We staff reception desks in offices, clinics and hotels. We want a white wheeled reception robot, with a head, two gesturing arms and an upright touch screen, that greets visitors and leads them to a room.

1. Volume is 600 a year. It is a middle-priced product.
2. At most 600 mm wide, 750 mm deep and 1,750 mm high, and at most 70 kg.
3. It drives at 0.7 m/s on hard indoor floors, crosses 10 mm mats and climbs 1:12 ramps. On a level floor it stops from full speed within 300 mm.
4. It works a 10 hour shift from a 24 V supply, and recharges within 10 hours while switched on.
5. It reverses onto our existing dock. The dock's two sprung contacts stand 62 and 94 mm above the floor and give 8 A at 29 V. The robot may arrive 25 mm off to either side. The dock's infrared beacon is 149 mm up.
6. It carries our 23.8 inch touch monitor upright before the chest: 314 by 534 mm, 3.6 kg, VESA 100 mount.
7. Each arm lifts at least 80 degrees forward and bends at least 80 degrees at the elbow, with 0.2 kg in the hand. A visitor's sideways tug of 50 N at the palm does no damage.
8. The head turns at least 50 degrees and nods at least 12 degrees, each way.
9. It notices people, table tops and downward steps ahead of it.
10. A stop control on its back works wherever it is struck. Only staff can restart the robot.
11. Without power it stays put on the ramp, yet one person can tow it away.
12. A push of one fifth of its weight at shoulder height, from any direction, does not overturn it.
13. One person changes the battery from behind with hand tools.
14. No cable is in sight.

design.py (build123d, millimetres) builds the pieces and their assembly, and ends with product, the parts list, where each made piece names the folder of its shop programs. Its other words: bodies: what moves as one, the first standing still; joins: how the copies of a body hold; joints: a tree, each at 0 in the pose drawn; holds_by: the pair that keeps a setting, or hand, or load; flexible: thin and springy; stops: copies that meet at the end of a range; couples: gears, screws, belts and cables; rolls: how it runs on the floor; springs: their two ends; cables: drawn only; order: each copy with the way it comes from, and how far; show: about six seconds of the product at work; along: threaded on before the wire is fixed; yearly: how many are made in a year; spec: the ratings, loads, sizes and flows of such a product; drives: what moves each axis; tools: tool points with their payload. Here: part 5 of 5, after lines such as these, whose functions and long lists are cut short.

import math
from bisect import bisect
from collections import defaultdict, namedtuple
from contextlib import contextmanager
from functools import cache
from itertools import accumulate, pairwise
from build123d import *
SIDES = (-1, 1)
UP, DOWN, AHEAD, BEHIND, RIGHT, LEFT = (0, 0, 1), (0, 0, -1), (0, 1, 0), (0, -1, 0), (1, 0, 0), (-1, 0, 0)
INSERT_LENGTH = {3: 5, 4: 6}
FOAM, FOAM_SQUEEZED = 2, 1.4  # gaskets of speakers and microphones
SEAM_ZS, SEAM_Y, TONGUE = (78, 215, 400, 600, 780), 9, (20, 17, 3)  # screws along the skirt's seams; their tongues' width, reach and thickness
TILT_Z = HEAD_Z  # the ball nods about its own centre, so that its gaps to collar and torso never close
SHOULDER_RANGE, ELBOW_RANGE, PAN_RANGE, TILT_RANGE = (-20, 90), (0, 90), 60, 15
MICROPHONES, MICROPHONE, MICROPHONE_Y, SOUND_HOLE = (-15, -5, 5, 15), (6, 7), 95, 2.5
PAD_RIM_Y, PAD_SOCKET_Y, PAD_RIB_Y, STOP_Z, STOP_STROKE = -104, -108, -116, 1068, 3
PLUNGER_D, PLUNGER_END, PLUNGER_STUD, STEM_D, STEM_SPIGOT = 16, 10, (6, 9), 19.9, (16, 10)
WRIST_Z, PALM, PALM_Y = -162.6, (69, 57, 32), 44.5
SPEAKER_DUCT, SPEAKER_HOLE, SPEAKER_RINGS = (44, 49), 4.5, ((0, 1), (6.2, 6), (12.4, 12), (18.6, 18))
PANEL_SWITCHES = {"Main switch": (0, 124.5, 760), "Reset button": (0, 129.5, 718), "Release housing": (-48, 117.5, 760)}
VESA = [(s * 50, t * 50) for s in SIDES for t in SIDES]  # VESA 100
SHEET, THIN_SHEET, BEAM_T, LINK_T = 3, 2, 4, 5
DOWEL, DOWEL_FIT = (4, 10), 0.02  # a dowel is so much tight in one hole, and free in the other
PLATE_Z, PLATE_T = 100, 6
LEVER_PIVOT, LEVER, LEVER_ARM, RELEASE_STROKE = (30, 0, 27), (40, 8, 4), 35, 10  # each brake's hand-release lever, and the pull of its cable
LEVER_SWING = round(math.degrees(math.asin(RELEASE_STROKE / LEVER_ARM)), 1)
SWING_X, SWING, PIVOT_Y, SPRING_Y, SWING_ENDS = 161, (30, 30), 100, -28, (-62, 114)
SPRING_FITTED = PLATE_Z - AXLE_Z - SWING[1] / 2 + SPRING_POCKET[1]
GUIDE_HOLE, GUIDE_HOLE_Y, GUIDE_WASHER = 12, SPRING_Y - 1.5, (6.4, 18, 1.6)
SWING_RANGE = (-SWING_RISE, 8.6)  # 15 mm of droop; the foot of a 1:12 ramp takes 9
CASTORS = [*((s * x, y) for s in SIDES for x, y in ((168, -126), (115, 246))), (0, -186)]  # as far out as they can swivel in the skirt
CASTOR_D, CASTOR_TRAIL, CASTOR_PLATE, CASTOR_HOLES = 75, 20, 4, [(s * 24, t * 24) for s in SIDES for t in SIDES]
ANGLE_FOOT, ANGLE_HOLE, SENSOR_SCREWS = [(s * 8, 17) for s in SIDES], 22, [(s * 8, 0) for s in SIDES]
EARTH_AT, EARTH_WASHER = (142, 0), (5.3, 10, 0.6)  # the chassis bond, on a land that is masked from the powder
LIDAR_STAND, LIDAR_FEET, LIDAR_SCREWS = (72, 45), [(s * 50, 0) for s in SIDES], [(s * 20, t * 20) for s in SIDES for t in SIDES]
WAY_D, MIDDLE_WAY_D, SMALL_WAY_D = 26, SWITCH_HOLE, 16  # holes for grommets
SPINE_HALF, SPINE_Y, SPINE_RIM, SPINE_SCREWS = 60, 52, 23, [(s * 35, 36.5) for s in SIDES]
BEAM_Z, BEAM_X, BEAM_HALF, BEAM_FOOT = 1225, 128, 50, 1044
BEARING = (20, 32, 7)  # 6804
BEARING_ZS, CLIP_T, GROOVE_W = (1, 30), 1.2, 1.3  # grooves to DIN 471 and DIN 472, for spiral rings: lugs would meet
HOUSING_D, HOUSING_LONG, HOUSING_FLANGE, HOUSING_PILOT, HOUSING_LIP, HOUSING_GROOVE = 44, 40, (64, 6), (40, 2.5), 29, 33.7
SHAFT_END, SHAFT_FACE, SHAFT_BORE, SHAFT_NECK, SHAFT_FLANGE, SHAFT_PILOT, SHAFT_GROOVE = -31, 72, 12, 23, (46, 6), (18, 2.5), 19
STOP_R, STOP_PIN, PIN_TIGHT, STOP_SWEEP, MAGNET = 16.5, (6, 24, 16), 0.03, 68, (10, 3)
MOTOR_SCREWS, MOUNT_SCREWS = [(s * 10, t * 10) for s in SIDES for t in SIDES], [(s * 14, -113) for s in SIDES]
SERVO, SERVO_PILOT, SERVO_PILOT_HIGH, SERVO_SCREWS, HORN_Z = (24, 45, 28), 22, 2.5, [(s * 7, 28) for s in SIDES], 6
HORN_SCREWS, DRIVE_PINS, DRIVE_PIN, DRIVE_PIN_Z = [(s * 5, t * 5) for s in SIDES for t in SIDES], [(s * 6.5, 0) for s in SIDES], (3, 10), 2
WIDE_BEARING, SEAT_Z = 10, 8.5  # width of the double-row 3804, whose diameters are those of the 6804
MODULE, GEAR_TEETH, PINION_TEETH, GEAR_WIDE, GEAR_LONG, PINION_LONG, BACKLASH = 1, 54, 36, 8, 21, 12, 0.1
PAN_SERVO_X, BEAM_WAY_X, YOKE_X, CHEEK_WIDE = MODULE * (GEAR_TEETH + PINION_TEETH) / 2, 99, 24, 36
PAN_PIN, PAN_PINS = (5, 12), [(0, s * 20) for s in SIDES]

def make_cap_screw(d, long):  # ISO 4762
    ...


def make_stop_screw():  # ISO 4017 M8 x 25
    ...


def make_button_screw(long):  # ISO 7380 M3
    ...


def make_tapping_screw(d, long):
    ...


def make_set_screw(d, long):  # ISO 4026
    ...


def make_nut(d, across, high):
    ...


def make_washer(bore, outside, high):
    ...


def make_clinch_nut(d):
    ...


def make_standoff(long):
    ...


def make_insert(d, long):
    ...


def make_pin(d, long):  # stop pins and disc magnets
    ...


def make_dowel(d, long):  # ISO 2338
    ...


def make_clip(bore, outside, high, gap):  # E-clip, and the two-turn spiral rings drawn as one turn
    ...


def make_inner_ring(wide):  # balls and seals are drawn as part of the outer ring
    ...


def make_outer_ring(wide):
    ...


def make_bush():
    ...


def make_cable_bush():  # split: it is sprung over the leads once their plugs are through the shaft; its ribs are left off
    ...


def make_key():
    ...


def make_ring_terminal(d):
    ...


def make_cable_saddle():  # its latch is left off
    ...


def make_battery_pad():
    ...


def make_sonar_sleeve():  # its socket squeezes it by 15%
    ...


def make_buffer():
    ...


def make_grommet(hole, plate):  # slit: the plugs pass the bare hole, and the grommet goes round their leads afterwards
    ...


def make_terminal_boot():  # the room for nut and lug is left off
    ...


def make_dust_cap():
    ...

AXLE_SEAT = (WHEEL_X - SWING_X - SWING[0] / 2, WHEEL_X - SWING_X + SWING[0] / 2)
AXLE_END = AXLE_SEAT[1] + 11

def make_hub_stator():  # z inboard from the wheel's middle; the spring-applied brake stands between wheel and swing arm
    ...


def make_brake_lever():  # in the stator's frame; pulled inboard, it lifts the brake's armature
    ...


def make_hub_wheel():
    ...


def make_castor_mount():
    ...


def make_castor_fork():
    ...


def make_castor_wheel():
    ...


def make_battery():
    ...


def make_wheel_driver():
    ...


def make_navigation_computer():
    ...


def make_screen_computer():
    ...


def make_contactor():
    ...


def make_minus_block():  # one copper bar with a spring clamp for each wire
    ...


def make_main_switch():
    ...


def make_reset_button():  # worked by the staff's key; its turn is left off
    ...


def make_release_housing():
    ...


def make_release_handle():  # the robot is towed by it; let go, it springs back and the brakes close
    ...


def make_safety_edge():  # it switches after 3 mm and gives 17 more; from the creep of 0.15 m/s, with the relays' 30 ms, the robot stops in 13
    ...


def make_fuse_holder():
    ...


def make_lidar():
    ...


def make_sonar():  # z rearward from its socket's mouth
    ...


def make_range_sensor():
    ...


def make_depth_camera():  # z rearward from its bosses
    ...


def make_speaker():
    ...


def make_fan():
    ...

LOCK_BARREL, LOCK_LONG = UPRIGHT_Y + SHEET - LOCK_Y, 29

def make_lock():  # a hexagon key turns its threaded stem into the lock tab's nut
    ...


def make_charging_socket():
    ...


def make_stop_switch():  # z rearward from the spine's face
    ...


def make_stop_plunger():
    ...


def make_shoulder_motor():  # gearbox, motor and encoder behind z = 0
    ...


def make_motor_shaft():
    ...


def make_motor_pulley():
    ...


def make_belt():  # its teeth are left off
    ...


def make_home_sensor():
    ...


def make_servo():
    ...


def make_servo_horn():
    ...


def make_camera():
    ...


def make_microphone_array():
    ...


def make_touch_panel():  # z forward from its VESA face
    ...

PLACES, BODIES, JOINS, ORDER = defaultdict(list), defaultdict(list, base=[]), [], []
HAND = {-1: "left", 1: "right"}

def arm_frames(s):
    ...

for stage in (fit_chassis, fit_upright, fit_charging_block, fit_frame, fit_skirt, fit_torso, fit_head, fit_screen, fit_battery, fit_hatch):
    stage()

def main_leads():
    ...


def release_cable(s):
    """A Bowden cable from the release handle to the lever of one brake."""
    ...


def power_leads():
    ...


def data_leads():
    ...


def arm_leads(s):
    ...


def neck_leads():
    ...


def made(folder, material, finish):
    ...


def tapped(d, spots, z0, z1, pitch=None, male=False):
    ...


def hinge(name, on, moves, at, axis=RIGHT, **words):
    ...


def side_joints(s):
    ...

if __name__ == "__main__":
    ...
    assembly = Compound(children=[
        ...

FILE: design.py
        *[place * make_cap_screw(8, 20) for place in PLACES["Cap screw M8x20"]],  # Cap screw M8x20
        *[place * make_stop_screw() for place in PLACES["Stop screw"]],  # Stop screw
        *[place * make_button_screw(6) for place in PLACES["Button screw M3x6"]],  # Button screw M3x6
        *[place * make_button_screw(8) for place in PLACES["Button screw M3x8"]],  # Button screw M3x8
        *[place * make_button_screw(10) for place in PLACES["Button screw M3x10"]],  # Button screw M3x10
        *[place * make_button_screw(12) for place in PLACES["Strip screw"]],  # Strip screw
        *[place * make_tapping_screw(2.9, 9.5) for place in PLACES["Tapping screw 2.9x9.5"]],  # Tapping screw 2.9x9.5
        *[place * make_tapping_screw(3.5, 22) for place in PLACES["Tapping screw 3.5x22"]],  # Tapping screw 3.5x22
        *[place * make_set_screw(4, 5) for place in PLACES["Set screw M4x5"]],  # Set screw M4x5
        *[place * make_set_screw(5, 6) for place in PLACES["Set screw M5x6"]],  # Set screw M5x6
        *[place * make_set_screw(6, 8) for place in PLACES["Set screw M6x8"]],  # Set screw M6x8
        *[place * make_nut(3, 5.5, 2.4) for place in PLACES["Nut M3"]],  # Nut M3
        *[place * make_nut(6, 10, 5.2) for place in PLACES["Lock nut M6"]],  # Lock nut M6
        *[place * make_nut(8, 13, 6.8) for place in PLACES["Lock nut M8"]],  # Lock nut M8
        *[place * make_nut(12, 18, 6) for place in PLACES["Axle nut"]],  # Axle nut
        *[place * make_nut(12, 18, 6) for place in PLACES["Socket nut"]],  # Socket nut
        *[place * make_nut(22, 26, 4) for place in PLACES["Switch nut"]],  # Switch nut
        *[place * make_washer(13, 24, 2.5) for place in PLACES["Axle washer"]],  # Axle washer
        *[place * make_washer(*GUIDE_WASHER) for place in PLACES["Guide washer"]],  # Guide washer
        *[place * make_washer(*EARTH_WASHER) for place in PLACES["Earth washer"]],  # Earth washer
        *[place * make_clinch_nut(4) for place in PLACES["Clinch nut M4"]],  # Clinch nut M4
        *[place * make_clinch_nut(5) for place in PLACES["Clinch nut M5"]],  # Clinch nut M5
        *[place * make_standoff(10) for place in PLACES["Standoff M3x10"]],  # Standoff M3x10
        *[place * make_standoff(16) for place in PLACES["Standoff M3x16"]],  # Standoff M3x16
        *[place * make_insert(3, INSERT_LENGTH[3]) for place in PLACES["Insert M3"]],  # Insert M3
        *[place * make_insert(4, INSERT_LENGTH[4]) for place in PLACES["Insert M4"]],  # Insert M4
        *[place * make_insert(3, TONGUE[2]) for place in PLACES["Short insert M3"]],  # Short insert M3
        *[place * make_dowel(*DRIVE_PIN) for place in PLACES["Dowel 3x10"]],  # Dowel 3x10
        *[place * make_dowel(*DOWEL) for place in PLACES["Dowel 4x10"]],  # Dowel 4x10
        *[place * make_key() for place in PLACES["Key"]],  # Key
        *[place * make_ring_terminal(3) for place in PLACES["Ring terminal"]],  # Ring terminal
        *[place * make_ring_terminal(5) for place in PLACES["Earth terminal"]],  # Earth terminal
        *[place * make_pin(*STOP_PIN[:2]) for place in PLACES["Stop pin"]],  # Stop pin
        *[place * make_pin(*PAN_PIN) for place in PLACES["Pan pin"]],  # Pan pin
        *[place * make_pin(*MAGNET) for place in PLACES["Home magnet"]],  # Home magnet
        *[place * make_clip(8, 16, 1, 6.5) for place in PLACES["E-clip"]],  # E-clip
        *[place * make_clip(28.9, HOUSING_GROOVE, CLIP_T, 6) for place in PLACES["Bore circlip"]],  # Bore circlip
        *[place * make_clip(SHAFT_GROOVE, 22.8, CLIP_T, 3) for place in PLACES["Shaft circlip"]],  # Shaft circlip
        *[place * make_inner_ring(BEARING[2]) for place in PLACES["Inner ring"]],  # Inner ring
        *[place * make_outer_ring(BEARING[2]) for place in PLACES["Outer ring"]],  # Outer ring
        *[place * make_inner_ring(WIDE_BEARING) for place in PLACES["Wide inner ring"]],  # Wide inner ring
        *[place * make_outer_ring(WIDE_BEARING) for place in PLACES["Wide outer ring"]],  # Wide outer ring
        *[place * make_bush() for place in PLACES["Pivot bush"]],  # Pivot bush
        *[place * make_buffer() for place in PLACES["Buffer"]],  # Buffer
        *[place * make_grommet(WAY_D, PLATE_T) for place in PLACES["Grommet 26"]],  # Grommet 26
        *[place * make_grommet(MIDDLE_WAY_D, SHEET) for place in PLACES["Grommet 22"]],  # Grommet 22
        *[place * make_grommet(SMALL_WAY_D, SHEET) for place in PLACES["Grommet 16"]],  # Grommet 16
        *[place * make_grommet(SMALL_WAY_D, LINK_T) for place in PLACES["Link grommet"]],  # Link grommet
        *[place * make_grommet(SMALL_WAY_D, BEAM_T) for place in PLACES["Beam grommet"]],  # Beam grommet
        *[place * make_cable_bush() for place in PLACES["Cable bush"]],  # Cable bush
        *[place * make_sonar_sleeve() for place in PLACES["Sonar sleeve"]],  # Sonar sleeve
        *[place * make_battery_pad() for place in PLACES["Battery pad"]],  # Battery pad
        *[place * make_washer(SPEAKER_DUCT[0], SPEAKER_DUCT[1] + 1, FOAM) for place in PLACES["Speaker gasket"]],  # Speaker gasket
        *[place * make_washer(SOUND_HOLE, MICROPHONE[0], FOAM) for place in PLACES["Microphone gasket"]],  # Microphone gasket
        *[place * make_terminal_boot() for place in PLACES["Terminal boot"]],  # Terminal boot
        *[place * make_dust_cap() for place in PLACES["Dust cap"]],  # Dust cap
        *[place * make_cable_saddle() for place in PLACES["Cable saddle"]],  # Cable saddle
        *[place * make_hub_stator() for place in PLACES["Hub stator"]],  # Hub stator
        *[place * make_hub_wheel() for place in PLACES["Hub wheel"]],  # Hub wheel
        *[place * make_brake_lever() for place in PLACES["Brake lever"]],  # Brake lever
        *[place * make_castor_mount() for place in PLACES["Castor mount"]],  # Castor mount
        *[place * make_castor_fork() for place in PLACES["Castor fork"]],  # Castor fork
        *[place * make_castor_wheel() for place in PLACES["Castor wheel"]],  # Castor wheel
        *[place * make_battery() for place in PLACES["Battery"]],  # Battery
        *[place * make_wheel_driver() for place in PLACES["Wheel driver"]],  # Wheel driver
        *[place * make_navigation_computer() for place in PLACES["Navigation computer"]],  # Navigation computer
        *[place * make_screen_computer() for place in PLACES["Screen computer"]],  # Screen computer
        *[place * make_contactor() for place in PLACES["Contactor"]],  # Contactor
        *[place * make_minus_block() for place in PLACES["Minus block"]],  # Minus block
        *[place * make_main_switch() for place in PLACES["Main switch"]],  # Main switch
        *[place * make_reset_button() for place in PLACES["Reset button"]],  # Reset button
        *[place * make_release_housing() for place in PLACES["Release housing"]],  # Release housing
        *[place * make_release_handle() for place in PLACES["Release handle"]],  # Release handle
        *[place * make_fuse_holder() for place in PLACES["Fuse holder"]],  # Fuse holder
        *[place * make_fuse_holder() for place in PLACES["Branch fuse"]],  # Branch fuse
        *[place * make_fuse_holder() for place in PLACES["Charge fuse"]],  # Charge fuse
        *[place * make_safety_edge() for place in PLACES["Safety edge"]],  # Safety edge
        *[place * make_lidar() for place in PLACES["Lidar"]],  # Lidar
        *[place * make_sonar() for place in PLACES["Sonar"]],  # Sonar
        *[place * make_range_sensor() for place in PLACES["Range sensor"]],  # Range sensor
        *[place * make_range_sensor() for place in PLACES["Floor sensor"]],  # Floor sensor
        *[place * make_depth_camera() for place in PLACES["Depth camera"]],  # Depth camera
        *[place * make_speaker() for place in PLACES["Speaker"]],  # Speaker
        *[place * make_fan() for place in PLACES["Fan"]],  # Fan
        *[place * make_lock() for place in PLACES["Lock"]],  # Lock
        *[place * make_charging_socket() for place in PLACES["Charging socket"]],  # Charging socket
        *[place * make_stop_switch() for place in PLACES["Stop switch"]],  # Stop switch
        *[place * make_stop_plunger() for place in PLACES["Stop plunger"]],  # Stop plunger
        *[place * make_shoulder_motor() for place in PLACES["Shoulder motor"]],  # Shoulder motor
        *[place * make_motor_shaft() for place in PLACES["Motor shaft"]],  # Motor shaft
        *[place * make_motor_pulley() for place in PLACES["Motor pulley"]],  # Motor pulley
        *[place * make_belt() for place in PLACES["Belt"]],  # Belt
        *[place * make_home_sensor() for place in PLACES["Home sensor"]],  # Home sensor
        *[place * make_servo() for place in PLACES["Servo"]],  # Servo
        *[place * make_servo_horn() for place in PLACES["Servo horn"]],  # Servo horn
        *[place * make_camera() for place in PLACES["Camera"]],  # Camera
        *[place * make_microphone_array() for place in PLACES["Microphone array"]],  # Microphone array
        *[place * make_touch_panel() for place in PLACES["Touch panel"]],  # Touch panel
    ])

HUB_MOTOR = "brushless hub motor 24 V 150 W, 140 mm tyre, with Hall sensors, encoder and a spring-applied brake of 3.2 N m with hand-release lever"
STOP_SWITCH = "latching push-push stop switch 22 mm, 2 NC with positive opening, 24 V 3 A"
RELEASE = "spring-return T-handle for two Bowden cables, 22 mm panel mount"

product = {
    "name": "Reception robot",
    "yearly": 600,
    "pieces": {
        "Skirt rear": made("skirt_rear", "ABS V0", "white paint"),
        "Skirt front": made("skirt_front", "ABS V0", "white paint"),
        "Hatch": made("hatch", "ABS V0", "white paint"),
        "Back shell": made("back_shell", "ABS V0", "white paint"),
        "Chest shell": made("chest_shell", "ABS V0", "white paint"),
        "Head rear": made("head_rear", "ABS", "white paint"),
        "Head front": made("head_front", "ABS", "white paint"),
        "Ear cap": made("ear_cap", "ABS", "white paint"),
        "Upper arm inner": made("upper_arm_inner", "ABS", "white paint"),
        "Upper arm outer": made("upper_arm_outer", "ABS", "white paint"),
        "Forearm inner": made("forearm_inner", "ABS", "white paint"),
        "Forearm outer": made("forearm_outer", "ABS", "white paint"),
        "Left hand": made("left_hand", "ABS", "white paint"),
        "Right hand": made("right_hand", "ABS", "white paint"),
        "Screen case": made("screen_case", "ABS", "white paint"),
        "Screen bezel": made("screen_bezel", "ABS", "white paint"),
        "Waist rear": made("waist_rear", "ABS V0", "black plastic"),
        "Waist front": made("waist_front", "ABS V0", "black plastic"),
        "Ear ring": made("ear_ring", "ABS", "black plastic"),
        "Elbow cover": made("elbow_cover", "ABS", "black plastic"),
        "Neck collar": made("neck_collar", "ABS", "dark grey plastic"),
        "Grille": made("grille", "ABS V0", "#b9b9bc plastic"),
        "Stop pad": made("stop_pad", "ABS", "#e9e7d6 plastic"),
        "Charging block": made("charging_block", "ABS V0", "white paint"),
        "Face window": made("face_window", "acrylic", "#14161c plastic"),
        "Slot window": made("slot_window", "PC V0", "black plastic"),
        "Lidar window": made("lidar_window", "PC V0", "black plastic"),
        "Camera window": made("camera_window", "PC V0", "black plastic"),
        "Lower window": made("lower_window", "PC V0", "black plastic"),
        "Left sensor window": made("left_sensor_window", "PC V0", "black plastic"),
        "Right sensor window": made("right_sensor_window", "PC V0", "black plastic"),
        "Dock hood": made("dock_hood", "PA12", "black plastic"),
        "Neck visor": made("neck_visor", "PA12", "dark grey plastic"),
        "Lead cover": made("lead_cover", "PA12", "white paint"),
        "Pad guide": made("pad_guide", "acetal (POM)", "white plastic"),
        "Pad stem": made("pad_stem", "aluminium 6061-T6", "aluminium"),
        "Contact strip": made("contact_strip", "phosphor bronze", "bronze"),
        "Base plate": made("base_plate", "mild steel S235", "dark grey paint"),
        "Post": made("post", "mild steel S235", "dark grey paint"),
        "Post plug": made("post_plug", "mild steel S235", "dark grey paint"),
        "Screen fin": made("screen_fin", "mild steel S235", "white paint"),
        "Screen plate": made("screen_plate", "mild steel S235", "white paint"),
        "Angle bracket": made("angle_bracket", "mild steel S235", "zinc steel"),
        "Floor bracket": made("floor_bracket", "mild steel S235", "zinc steel"),
        "Pivot bracket": made("pivot_bracket", "mild steel S235", "zinc steel"),
        "Battery tray": made("battery_tray", "mild steel S235", "zinc steel"),
        "Battery strap": made("battery_strap", "mild steel S235", "zinc steel"),
        "Lidar stand": made("lidar_stand", "mild steel S235", "zinc steel"),
        "Rear upright": made("rear_upright", "mild steel S235", "zinc steel"),
        "Lock tab": made("lock_tab", "mild steel S235", "zinc steel"),
        "Stop bridge": made("stop_bridge", "mild steel S235", "zinc steel"),
        "Pan stop": made("pan_stop", "structural steel S355", "zinc steel"),
        "Pivot pin": made("pivot_pin", "stainless steel 303", "stainless steel"),
        "Wheel spring": made("wheel_spring", "spring steel", "blackened steel"),
        "Joint shaft": made("joint_shaft", "free-cutting steel 11SMnPb30", "blackened steel"),
        "Power shelf": made("power_shelf", "aluminium 5052-H32", "aluminium"),
        "Computer shelf": made("computer_shelf", "aluminium 5052-H32", "aluminium"),
        "Waist plate": made("waist_plate", "aluminium 5052-H32", "aluminium"),
        "Spine": made("spine", "aluminium 5052-H32", "aluminium"),
        "Motor mount": made("motor_mount", "aluminium 5052-H32", "aluminium"),
        "Yoke cheek": made("yoke_cheek", "aluminium 5052-H32", "aluminium"),
        "Head bracket": made("head_bracket", "aluminium 5052-H32", "aluminium"),
        "Swing arm": made("swing_arm", "aluminium 6061-T6", "aluminium"),
        "Joint housing": made("joint_housing", "aluminium 6061-T6", "aluminium"),
        "Bearing spacer": made("bearing_spacer", "aluminium 6061-T6", "aluminium"),
        "Shoulder pulley": made("shoulder_pulley", "aluminium 6061-T6", "aluminium"),
        "Neck gear": made("neck_gear", "aluminium 6061-T6", "aluminium"),
        "Bearing carrier": made("bearing_carrier", "aluminium 6061-T6", "aluminium"),
        "Servo hub": made("servo_hub", "aluminium 6061-T6", "aluminium"),
        "Idler hub": made("idler_hub", "aluminium 6061-T6", "aluminium"),
        "Neck pinion": made("neck_pinion", "free-cutting steel 11SMnPb30", "blackened steel"),
        "Shoulder beam": made("shoulder_beam", "structural steel S355", "zinc steel"),
        "Upper link": made("upper_link", "structural steel S355", "zinc steel"),
        "Fore link": made("fore_link", "structural steel S355", "zinc steel"),
        "Power board": made("power_board", "FR4", "green plastic"),
        "Joint board": made("joint_board", "FR4", "green plastic"),
        "Base board": made("base_board", "FR4", "green plastic"),
        "Eye board": made("eye_board", "FR4", "green plastic"),
        "Cap screw M3x6": {"bought": "ISO4762 M3x6", "finish": "blackened steel"},
        "Cap screw M3x8": {"bought": "ISO4762 M3x8", "finish": "blackened steel"},
        "Cap screw M3x12": {"bought": "ISO4762 M3x12", "finish": "blackened steel"},
        "Cap screw M3x16": {"bought": "ISO4762 M3x16", "finish": "blackened steel"},
        "Cap screw M4x8": {"bought": "ISO4762 M4x8", "finish": "blackened steel"},
        "Cap screw M4x10": {"bought": "ISO4762 M4x10", "finish": "blackened steel"},
        "Cap screw M4x12": {"bought": "ISO4762 M4x12", "finish": "blackened steel"},
        "Cap screw M5x8": {"bought": "ISO4762 M5x8", "finish": "blackened steel"},
        "Cap screw M5x10": {"bought": "ISO4762 M5x10", "finish": "blackened steel"},
        "Cap screw M5x12": {"bought": "ISO4762 M5x12", "finish": "blackened steel"},
        "Cap screw M6x10": {"bought": "ISO4762 M6x10", "finish": "blackened steel"},
        "Cap screw M6x80": {"bought": "ISO4762 M6x80", "finish": "blackened steel"},
        "Cap screw M8x20": {"bought": "ISO4762 M8x20", "finish": "blackened steel"},
        "Stop screw": {"bought": "ISO4017 M8x25"},
        "Button screw M3x6": {"bought": "ISO7380 M3x6"},
        "Button screw M3x8": {"bought": "ISO7380 M3x8"},
        "Button screw M3x10": {"bought": "ISO7380 M3x10"},
        "Strip screw": {"bought": "ISO7380 M3x12", "finish": "blackened steel"},
        "Tapping screw 2.9x9.5": {"bought": "TAPPING 2.9x9.5"},
        "Tapping screw 3.5x22": {"bought": "TAPPING 3.5x22"},
        "Set screw M4x5": {"bought": "ISO4026 M4x5"},
        "Set screw M5x6": {"bought": "ISO4026 M5x6"},
        "Set screw M6x8": {"bought": "ISO4026 M6x8"},
        "Nut M3": {"bought": "ISO4032 M3"},
        "Lock nut M6": {"bought": "ISO4032 M6"},
        "Lock nut M8": {"bought": "ISO4032 M8"},
        "Axle nut": {"bought": "ISO4035 M12"},
        "Socket nut": {"bought": "ISO4035 M12x1"},
        "Switch nut": {"bought": "panel nut M22x1", "finish": "black plastic", "grams": 2, "threads": tapped(22, [(0, 0)], 4, 0, pitch=1)},
        "Axle washer": {"bought": "ISO7089 M12"},
        "Guide washer": {"bought": "large washer ISO 7093, 6.4 x 18 x 1.6", "finish": "zinc steel", "material": "mild steel S235"},
        "Earth washer": {"bought": "serrated washer DIN 6798 A 5.3", "finish": "zinc steel", "material": "spring steel"},
        "Clinch nut M4": {"bought": "CLINCH M4"},
        "Clinch nut M5": {"bought": "CLINCH M5"},
        "Standoff M3x10": {"bought": "STANDOFF M3x10"},
        "Standoff M3x16": {"bought": "STANDOFF M3x16"},
        "Insert M3": {"bought": "INSERT M3x5"},
        "Insert M4": {"bought": "INSERT M4x6"},
        "Short insert M3": {"bought": "INSERT M3x3"},
        "Dowel 3x10": {"bought": "ISO2338 3x10"},
        "Dowel 4x10": {"bought": "ISO2338 4x10"},
        "Key": {"bought": "parallel key DIN 6885 A 4 x 4 x 22", "finish": "steel", "material": "steel C45"},
        "Ring terminal": {"bought": "ring terminal M3 for 1.5 mm2", "finish": "brass", "material": "copper"},
        "Earth terminal": {"bought": "ring terminal M5 for 6 mm2", "finish": "brass", "material": "copper"},
        "Stop pin": {"bought": "hardened dowel pin ISO 8734 6 x 24", "finish": "steel", "material": "bearing steel 100Cr6"},
        "Pan pin": {"bought": "hardened dowel pin ISO 8734 5 x 12", "finish": "steel", "material": "bearing steel 100Cr6"},
        "Home magnet": {"bought": "MAGNET 10x3"},
        "E-clip": {"bought": "DIN6799 8"},
        "Bore circlip": {"bought": "spiral retaining circlip without lugs, for a 32 mm bore", "finish": "blackened steel", "material": "spring steel", "flexible": True},
        "Shaft circlip": {"bought": "spiral retaining circlip without lugs, for a 20 mm shaft", "finish": "blackened steel", "material": "spring steel", "flexible": True},
        "Inner ring": {"bought": "BEARING 6804"},
        "Outer ring": {"bought": "BEARING 6804"},
        "Wide inner ring": {"bought": "double-row angular contact ball bearing 3804-2RS, 20 x 32 x 10", "finish": "steel", "grams": 9},
        "Wide outer ring": {"bought": "double-row angular contact ball bearing 3804-2RS, 20 x 32 x 10", "finish": "steel", "grams": 16},
        "Pivot bush": {"bought": "flanged plain bearing 10 x 12 x 11", "finish": "bronze", "material": "sintered bronze"},
        "Buffer": {"bought": "self-adhesive rubber buffer 16 x 4", "finish": "black rubber", "material": "rubber"},
        "Grommet 26": {"bought": "slit rubber grommet 20 x 26 for 6 mm plate", "finish": "black rubber", "material": "rubber"},
        "Grommet 22": {"bought": "slit rubber grommet 16 x 22 for 3 mm plate", "finish": "black rubber", "material": "rubber"},
        "Grommet 16": {"bought": "slit rubber grommet 10 x 16 for 3 mm plate", "finish": "black rubber", "material": "rubber"},
        "Link grommet": {"bought": "slit rubber grommet 10 x 16 for 5 mm plate", "finish": "black rubber", "material": "rubber"},
        "Beam grommet": {"bought": "slit rubber grommet 10 x 16 for 4 mm plate", "finish": "black rubber", "material": "rubber"},
        "Cable bush": {"bought": "split ribbed nylon bush for a 12 mm bore", "finish": "black plastic", "material": "PA6"},
        "Sonar sleeve": {"bought": "rubber sleeve for a 16 mm sensor", "finish": "black rubber", "material": "rubber"},
        "Battery pad": {"bought": "self-adhesive foam pad 140 x 40 x 6", "finish": "black rubber", "material": "foam"},
        "Speaker gasket": {"bought": "self-adhesive foam ring 44 x 50 x 2", "finish": "black rubber", "material": "foam"},
        "Microphone gasket": {"bought": "self-adhesive foam ring 2.5 x 6 x 2", "finish": "black rubber", "material": "foam"},
        "Terminal boot": {"bought": "insulating rubber cap for a 6 mm terminal stud", "finish": "red rubber", "material": "rubber"},
        "Dust cap": {"bought": "rubber dust cap with tab, for a DC panel socket", "finish": "black rubber", "material": "rubber"},
        "Cable saddle": {"bought": "self-adhesive cable saddle 22 mm", "finish": "white plastic", "material": "PA6"},
        "Hub stator": {"bought": HUB_MOTOR, "finish": "steel", "grams": 1800,
                       "threads": tapped(12, [(0, 0)], AXLE_SEAT[1] - 1, AXLE_END, male=True)},
        "Hub wheel": {"bought": HUB_MOTOR, "finish": "black rubber", "grams": 1400},
        "Brake lever": {"bought": HUB_MOTOR, "finish": "zinc steel", "grams": 12},
        "Castor mount": {"bought": "swivel castor 75 mm, 100 high, 60 kg", "finish": "zinc steel", "grams": 140},
        "Castor fork": {"bought": "swivel castor 75 mm, 100 high, 60 kg", "finish": "zinc steel", "grams": 160},
        "Castor wheel": {"bought": "swivel castor 75 mm, 100 high, 60 kg", "finish": "grey rubber", "grams": 110},
        "Battery": {"bought": "lithium battery pack 24 V 40 Ah in a steel case, with one minus for charge and discharge, protection board, thermistor and isolated CAN", "finish": "blue paint", "grams": 8600},
        "Wheel driver": {"bought": "two-channel brushless servo driver 24 V 2 x 15 A, with isolated CAN and stop input, and two brake outputs", "finish": "black paint", "grams": 430},
        "Navigation computer": {"bought": "fanless computer 12 V 18 W with inertial unit and CAN", "finish": "aluminium", "grams": 750},
        "Screen computer": {"bought": "Android computer 12 V 10 W with wireless LAN and audio amplifier", "finish": "aluminium", "grams": 380},
        "Contactor": {"bought": "DC contactor 50 A, coil 24 V 2 W", "finish": "black plastic", "grams": 150},
        "Minus block": {"bought": "six-way push-in distribution terminal block, 6 mm2, 41 A", "finish": "blue plastic", "grams": 35},
        "Main switch": {"bought": "rotary main switch 22 mm, 32 V 30 A", "finish": "black plastic", "grams": 50, "threads": tapped(22, [(0, 0)], 0, -14, pitch=1, male=True)},
        "Reset button": {"bought": "key switch 22 mm, spring return, 2 changeover contacts, 24 V 3 A", "finish": "blue plastic", "grams": 55, "threads": tapped(22, [(0, 0)], 0, -14, pitch=1, male=True)},
        "Release housing": {"bought": RELEASE, "finish": "black plastic", "grams": 40, "threads": tapped(22, [(0, 0)], 0, -14, pitch=1, male=True)},
        "Release handle": {"bought": RELEASE, "finish": "yellow plastic", "grams": 45},
        "Fuse holder": {"bought": "fuse holder with fuse 32 V 30 A", "finish": "black plastic", "grams": 45},
        "Branch fuse": {"bought": "fuse holder with fuse 32 V 7.5 A", "finish": "black plastic", "grams": 45},
        "Charge fuse": {"bought": "fuse holder with fuse 32 V 10 A", "finish": "black plastic", "grams": 45},
        "Safety edge": {"bought": "self-adhesive hollow rubber safety edge 30 x 25 with an 8k2 end resistor, 5 V", "finish": "grey rubber", "material": "rubber", "grams": 260},
        "Lidar": {"bought": "lidar 5 V 2 W, 20 m", "finish": "black plastic", "grams": 190, "threads": tapped(3, LIDAR_SCREWS, 0, 8)},
        "Sonar": {"bought": "ultrasonic range sensor 5 V 0.1 W", "finish": "black plastic", "grams": 14},
        "Range sensor": {"bought": "infrared range sensor 5 V 0.1 W", "finish": "black plastic", "grams": 5, "threads": tapped(3, SENSOR_SCREWS, 0, 6.5)},
        "Floor sensor": {"bought": "time-of-flight distance sensor with switching output, 2 m, 5 V 0.1 W", "finish": "black plastic", "grams": 5,
                         "threads": tapped(3, SENSOR_SCREWS, 0, 6.5)},
        "Depth camera": {"bought": "USB depth camera 5 V 2 W", "finish": "black plastic", "grams": 70},
        "Speaker": {"bought": "loudspeaker 52 mm 4 ohm 3 W", "finish": "black plastic", "grams": 75},
        "Fan": {"bought": "fan 60 x 15, 12 V 1.2 W", "finish": "black plastic", "grams": 35},
        "Lock": {"bought": "key-operated screw lock M5", "finish": "chrome", "grams": 22, "threads": tapped(5, [(0, 0)], -LOCK_BARREL, -LOCK_LONG, male=True)},
        "Charging socket": {"bought": "DC panel socket 30 V 5 A, M12x1", "finish": "black plastic", "grams": 10, "threads": tapped(12, [(0, 0)], 0, -13, pitch=1, male=True)},
        "Stop switch": {"bought": STOP_SWITCH, "finish": "black plastic", "grams": 35,
                        "threads": tapped(22, [(0, 0)], 0, -14, pitch=1, male=True)},
        "Stop plunger": {"bought": STOP_SWITCH, "finish": "red plastic", "grams": 8,
                         "threads": tapped(PLUNGER_STUD[0], [(0, 0)], PLUNGER_END, PLUNGER_END + PLUNGER_STUD[1], male=True)},
        "Shoulder motor": {"bought": "geared DC motor 36 mm 24 V 15 W, 100:1, 3 N m, with encoder", "finish": "steel", "grams": 400,
                           "threads": tapped(3, MOTOR_SCREWS, 0, -7)},
        "Motor shaft": {"bought": "geared DC motor 36 mm 24 V 15 W, 100:1, 3 N m, with encoder", "finish": "steel", "grams": 25},
        "Motor pulley": {"bought": "timing pulley HTD 5M-15, 16 teeth, bore 8", "finish": "aluminium", "material": "aluminium 6061-T6",
                         "threads": [{"male": False, "d": 4, "pitch": 0.7, "from": [9, 0, 22], "to": [4, 0, 22]}]},
        "Belt": {"bought": "timing belt HTD 250-5M-15", "finish": "black rubber", "material": "rubber"},
        "Home sensor": {"bought": "Hall proximity sensor M5, 5 V 0.05 W", "finish": "stainless steel", "grams": 5, "threads": tapped(5, [(0, 0)], 0, -5, male=True)},
        "Servo": {"bought": "bus servo 12 V 8 W, 250:1 steel gears, 3 N m stall, absolute encoder", "finish": "black plastic", "grams": 62,
                  "threads": tapped(3, SERVO_SCREWS, 0, -7)},
        "Servo horn": {"bought": "bus servo 12 V 8 W, 250:1 steel gears, 3 N m stall, absolute encoder", "finish": "aluminium", "grams": 8,
                       "threads": tapped(3, HORN_SCREWS, HORN_Z, 1)},
        "Camera": {"bought": "USB camera module 2 megapixel 5 V 1 W", "finish": "black plastic", "grams": 10},
        "Microphone array": {"bought": "USB array of four microphones 5 V 0.5 W", "finish": "green plastic", "grams": 8},
        "Touch panel": {"bought": "open-frame touch monitor 23.8 inch 12 V 20 W", "finish": "black plastic", "grams": 3600,
                        "threads": tapped(4, VESA, 0, 8)},
    },
    "bodies": dict(BODIES),
    "joins": JOINS,
    "joints": [
        *side_joints(-1), *side_joints(1),
        hinge("neck pan", "base", "neck", (0, 0, BEAM_Z), UP, range=[-PAN_RANGE, PAN_RANGE]),
        hinge("pan servo", "base", "pan servo", (PAN_SERVO_X, 0, BEAM_Z), UP),
        hinge("neck tilt", "neck", "head", (0, 0, TILT_Z), range=[-TILT_RANGE, TILT_RANGE]),
        *(hinge(f"castor {k}", "base", f"castor {k}", (x, y, PLATE_Z - 14), UP) for k, (x, y) in enumerate(CASTORS, 1)),
        *(hinge(f"castor wheel {k}", f"castor {k}", f"castor wheel {k}", (x, y - CASTOR_TRAIL, CASTOR_D / 2), LEFT) for k, (x, y) in enumerate(CASTORS, 1)),
        {"name": "brake release", "type": "slide", "on": "base", "moves": "brake release", "at": list(PANEL_SWITCHES["Release housing"]), "axis": list(AHEAD),
         "range": [0, RELEASE_STROKE], "holds_by": ["Release housing-1", "Release handle-1"]},  # the unit's own spring draws it in
        {"name": "stop pad", "type": "slide", "on": "base", "moves": "stop pad", "at": [0, -SPINE_Y, STOP_Z], "axis": list(AHEAD), "range": [0, STOP_STROKE],
         "holds_by": ["Stop switch-1", "Stop plunger-1"]}],  # the switch's own spring holds it out, and its latch holds it in
    "stops": [{"joint": f"{side} swing", "at": at, "between": pair} for k, side in enumerate(HAND.values(), 1)
              for at, pair in zip(SWING_RANGE, ([f"Buffer-{k}", f"Stop screw-{k}"], [f"Swing arm-{k}", f"Guide washer-{k}"]))],
    "springs": [{"copy": f"Wheel spring-{k}", "from": [f"{HAND[s]} swing", [s * SWING_X, SPRING_Y, PLATE_Z - SPRING_FITTED]], "to": ["base", [s * SWING_X, SPRING_Y, PLATE_Z]]}
                for k, s in enumerate(SIDES, 1)],
    "couples": [
        *({"follows": f"{side} shoulder motor", "drive": f"{side} shoulder", "between": [f"Motor pulley-{k}", f"Shoulder pulley-{k}"], "belt": f"Belt-{k}"}
          for k, side in enumerate(HAND.values(), 1)),
        *({"follows": f"{side} brake lever", "drive": "brake release", "ratio": LEVER_SWING / RELEASE_STROKE, "cable": True} for side in HAND.values()),
        {"follows": "pan servo", "drive": "neck pan", "ratio": -GEAR_TEETH / PINION_TEETH, "between": ["Neck pinion-1", "Neck gear-1"]}],

    "drives": [
        *(drive for k, side in enumerate(HAND.values(), 1) for drive in (
            {"joint": f"{side} wheel", "by": [f"Hub stator-{k}", f"Hub wheel-{k}"], "rated": 5, "peak": 12, "speed": 573, "brake": True},
            {"joint": f"{side} shoulder", "by": [f"Shoulder motor-{k}", f"Motor shaft-{k}"], "rated": 5.7, "peak": 8.5, "speed": 45},
            {"joint": f"{side} elbow", "by": [f"Servo-{k + 1}", f"Servo horn-{k + 1}"], "rated": 1.5, "peak": 3, "speed": 60})),
        {"joint": "neck pan", "by": ["Servo-1", "Servo horn-1"], "rated": 2, "peak": 4, "speed": 45},
        {"joint": "neck tilt", "by": ["Servo-4", "Servo horn-4"], "rated": 1.5, "peak": 3, "speed": 30}],
    "tools": [{"on": f"{HAND[s].title()} hand-1", "at": list((arm_frames(s)[2] * Pos(0, PALM_Y, WRIST_Z - PALM[2])).position), "payload_kg": 0.2} for s in SIDES],
    "rolls": {"along": list(AHEAD), "wheels": [["left wheel", "Hub wheel-1"], ["right wheel", "Hub wheel-2"], *([f"castor wheel {k}", f"Castor wheel-{k}"] for k in range(1, len(CASTORS) + 1))]},
    # Supply rails
    #   Pack 24 V, 30 A: battery, main fuse on the tray beside it, main switch, to the contactor's input stud. Every stud has its boot.
    #   Return: the pack's only minus lead (6 mm2) ends at the minus block, where wheel driver, power board, joint board and the green chassis
    #   bond (6 mm2, to an M5 screw with a serrated washer in the base plate) each have a clamp of their own. The charge returns by the same lead.
    #   Drives 24 V, 30 A: contactor to the wheel driver; and through a 7.5 A fuse beside the contactor to the joint board (1.5 mm2).
    #   Logic 24 V, 4 A: the contactor's input stud, through a 7.5 A fuse beside it, to the power board (1.5 mm2).
    #   Navigation 12 V, 3 A: power board to the fan, the navigation computer, which feeds lidar and depth cameras, and through a 0.5 A fuse
    #   to the joint board's controller and encoders, which so keep counting through a stop (2.2 A in all).
    #   Screen 12 V, 5 A: power board to the screen computer, which feeds touch panel, speakers, camera and microphones (3.5 A).
    #   5 V, 1 A: power board to the base board and its sensors.
    #   Servos 12 V, 5 A: joint board to the eye board and the four servos (0.7 A each; two may stall at once, at 1.7 A).
    #   Charge 29 V, 8 A from the contact strips or 4 A from the socket: through diodes on the power board and a 10 A fuse on the tray, to the pack.
    #   Docked and switched on, 5 A are left for it, and put a shift's 37.5 Ah back in 7.5 h. The strips are dead off the dock.
    #   The base board reads strips, socket and run input; the pack gives volts, charge and temperature over CAN, and ends the charge itself.
    #   A charger in the socket drops the relay of the wheel driver's run input, until it is pulled out and the reset key turned.
    # Stop: the stop switch latches in, and each of its contacts drops a self-holding relay on the power board. One opens the run input, so that the wheel
    # driver slows the wheels; the other drops the contactor, which capacitors hold for that half second. Unlatching the pad starts nothing: the relays pick
    # up only on the pulse that the reset key gives as it springs back, so a held or stuck key is harmless.
    # Guard: a relay on the base board feeds both stop channels. A touch or a break of the safety edge drops it without the controller; so does a missing floor.
    # Speeds: 0.7 m/s ahead, from which it stops in 250 mm with 0.1 s of delay, on a slippery floor too; 0.15 m/s in reverse and within 400 mm of an obstacle.
    # Each hub motor: phases, Hall sensors and encoder in one lead to the wheel driver.
    # The release handle lifts both by Bowden cables, with or without power.
    # Each shoulder motor with its encoder, and each home sensor: a lead to the joint board, whose 1.6 A limit sets the peak torque.
    # Each servo: supply and bus in one lead to the joint board.
    # Sonars, safety edge, four floor sensors and range sensors (four look down, two from the rear corners, two through the docking slot): each a lead to the
    # base board, which carries the docking receivers. CAN joins pack, base board, wheel driver, navigation computer and joint board.
    # Lidar and depth cameras: USB to the navigation computer. Camera and microphones: USB through the neck to the screen computer.
    # Leads go through the 12 mm shafts with their small plugs first: servo (11.2 across corners), then eyes (9), then camera and microphones (7.5).
    "cables": [*main_leads(), *power_leads(), *data_leads(), *arm_leads(-1), *arm_leads(1), *neck_leads(), *map(release_cable, SIDES)],
    "order": ORDER,
    "show": [
        {"move": {"roll": 500}, "seconds": 1.5},
        {"move": {"neck pan": -40, "neck tilt": -12, "right shoulder": 60, "right elbow": 55}, "seconds": 1.5},
        {"move": {"neck tilt": 10, "right elbow": 10}, "seconds": 0.8},
        {"move": {"neck pan": 30, "neck tilt": 0, "right shoulder": 0, "right elbow": 0, "left shoulder": 65, "left elbow": 50}, "seconds": 1.6},
        {"move": {"neck pan": 0, "left shoulder": 0, "left elbow": 0, "roll": 0}, "seconds": 1.5}],
    "spec": {"size": [540, 660, 1550], "grams": 60000, "volts": 24, "watts": 90, "run_hours": 10, "mates": [["Screen plate-1", "VESA 100"]]},
}
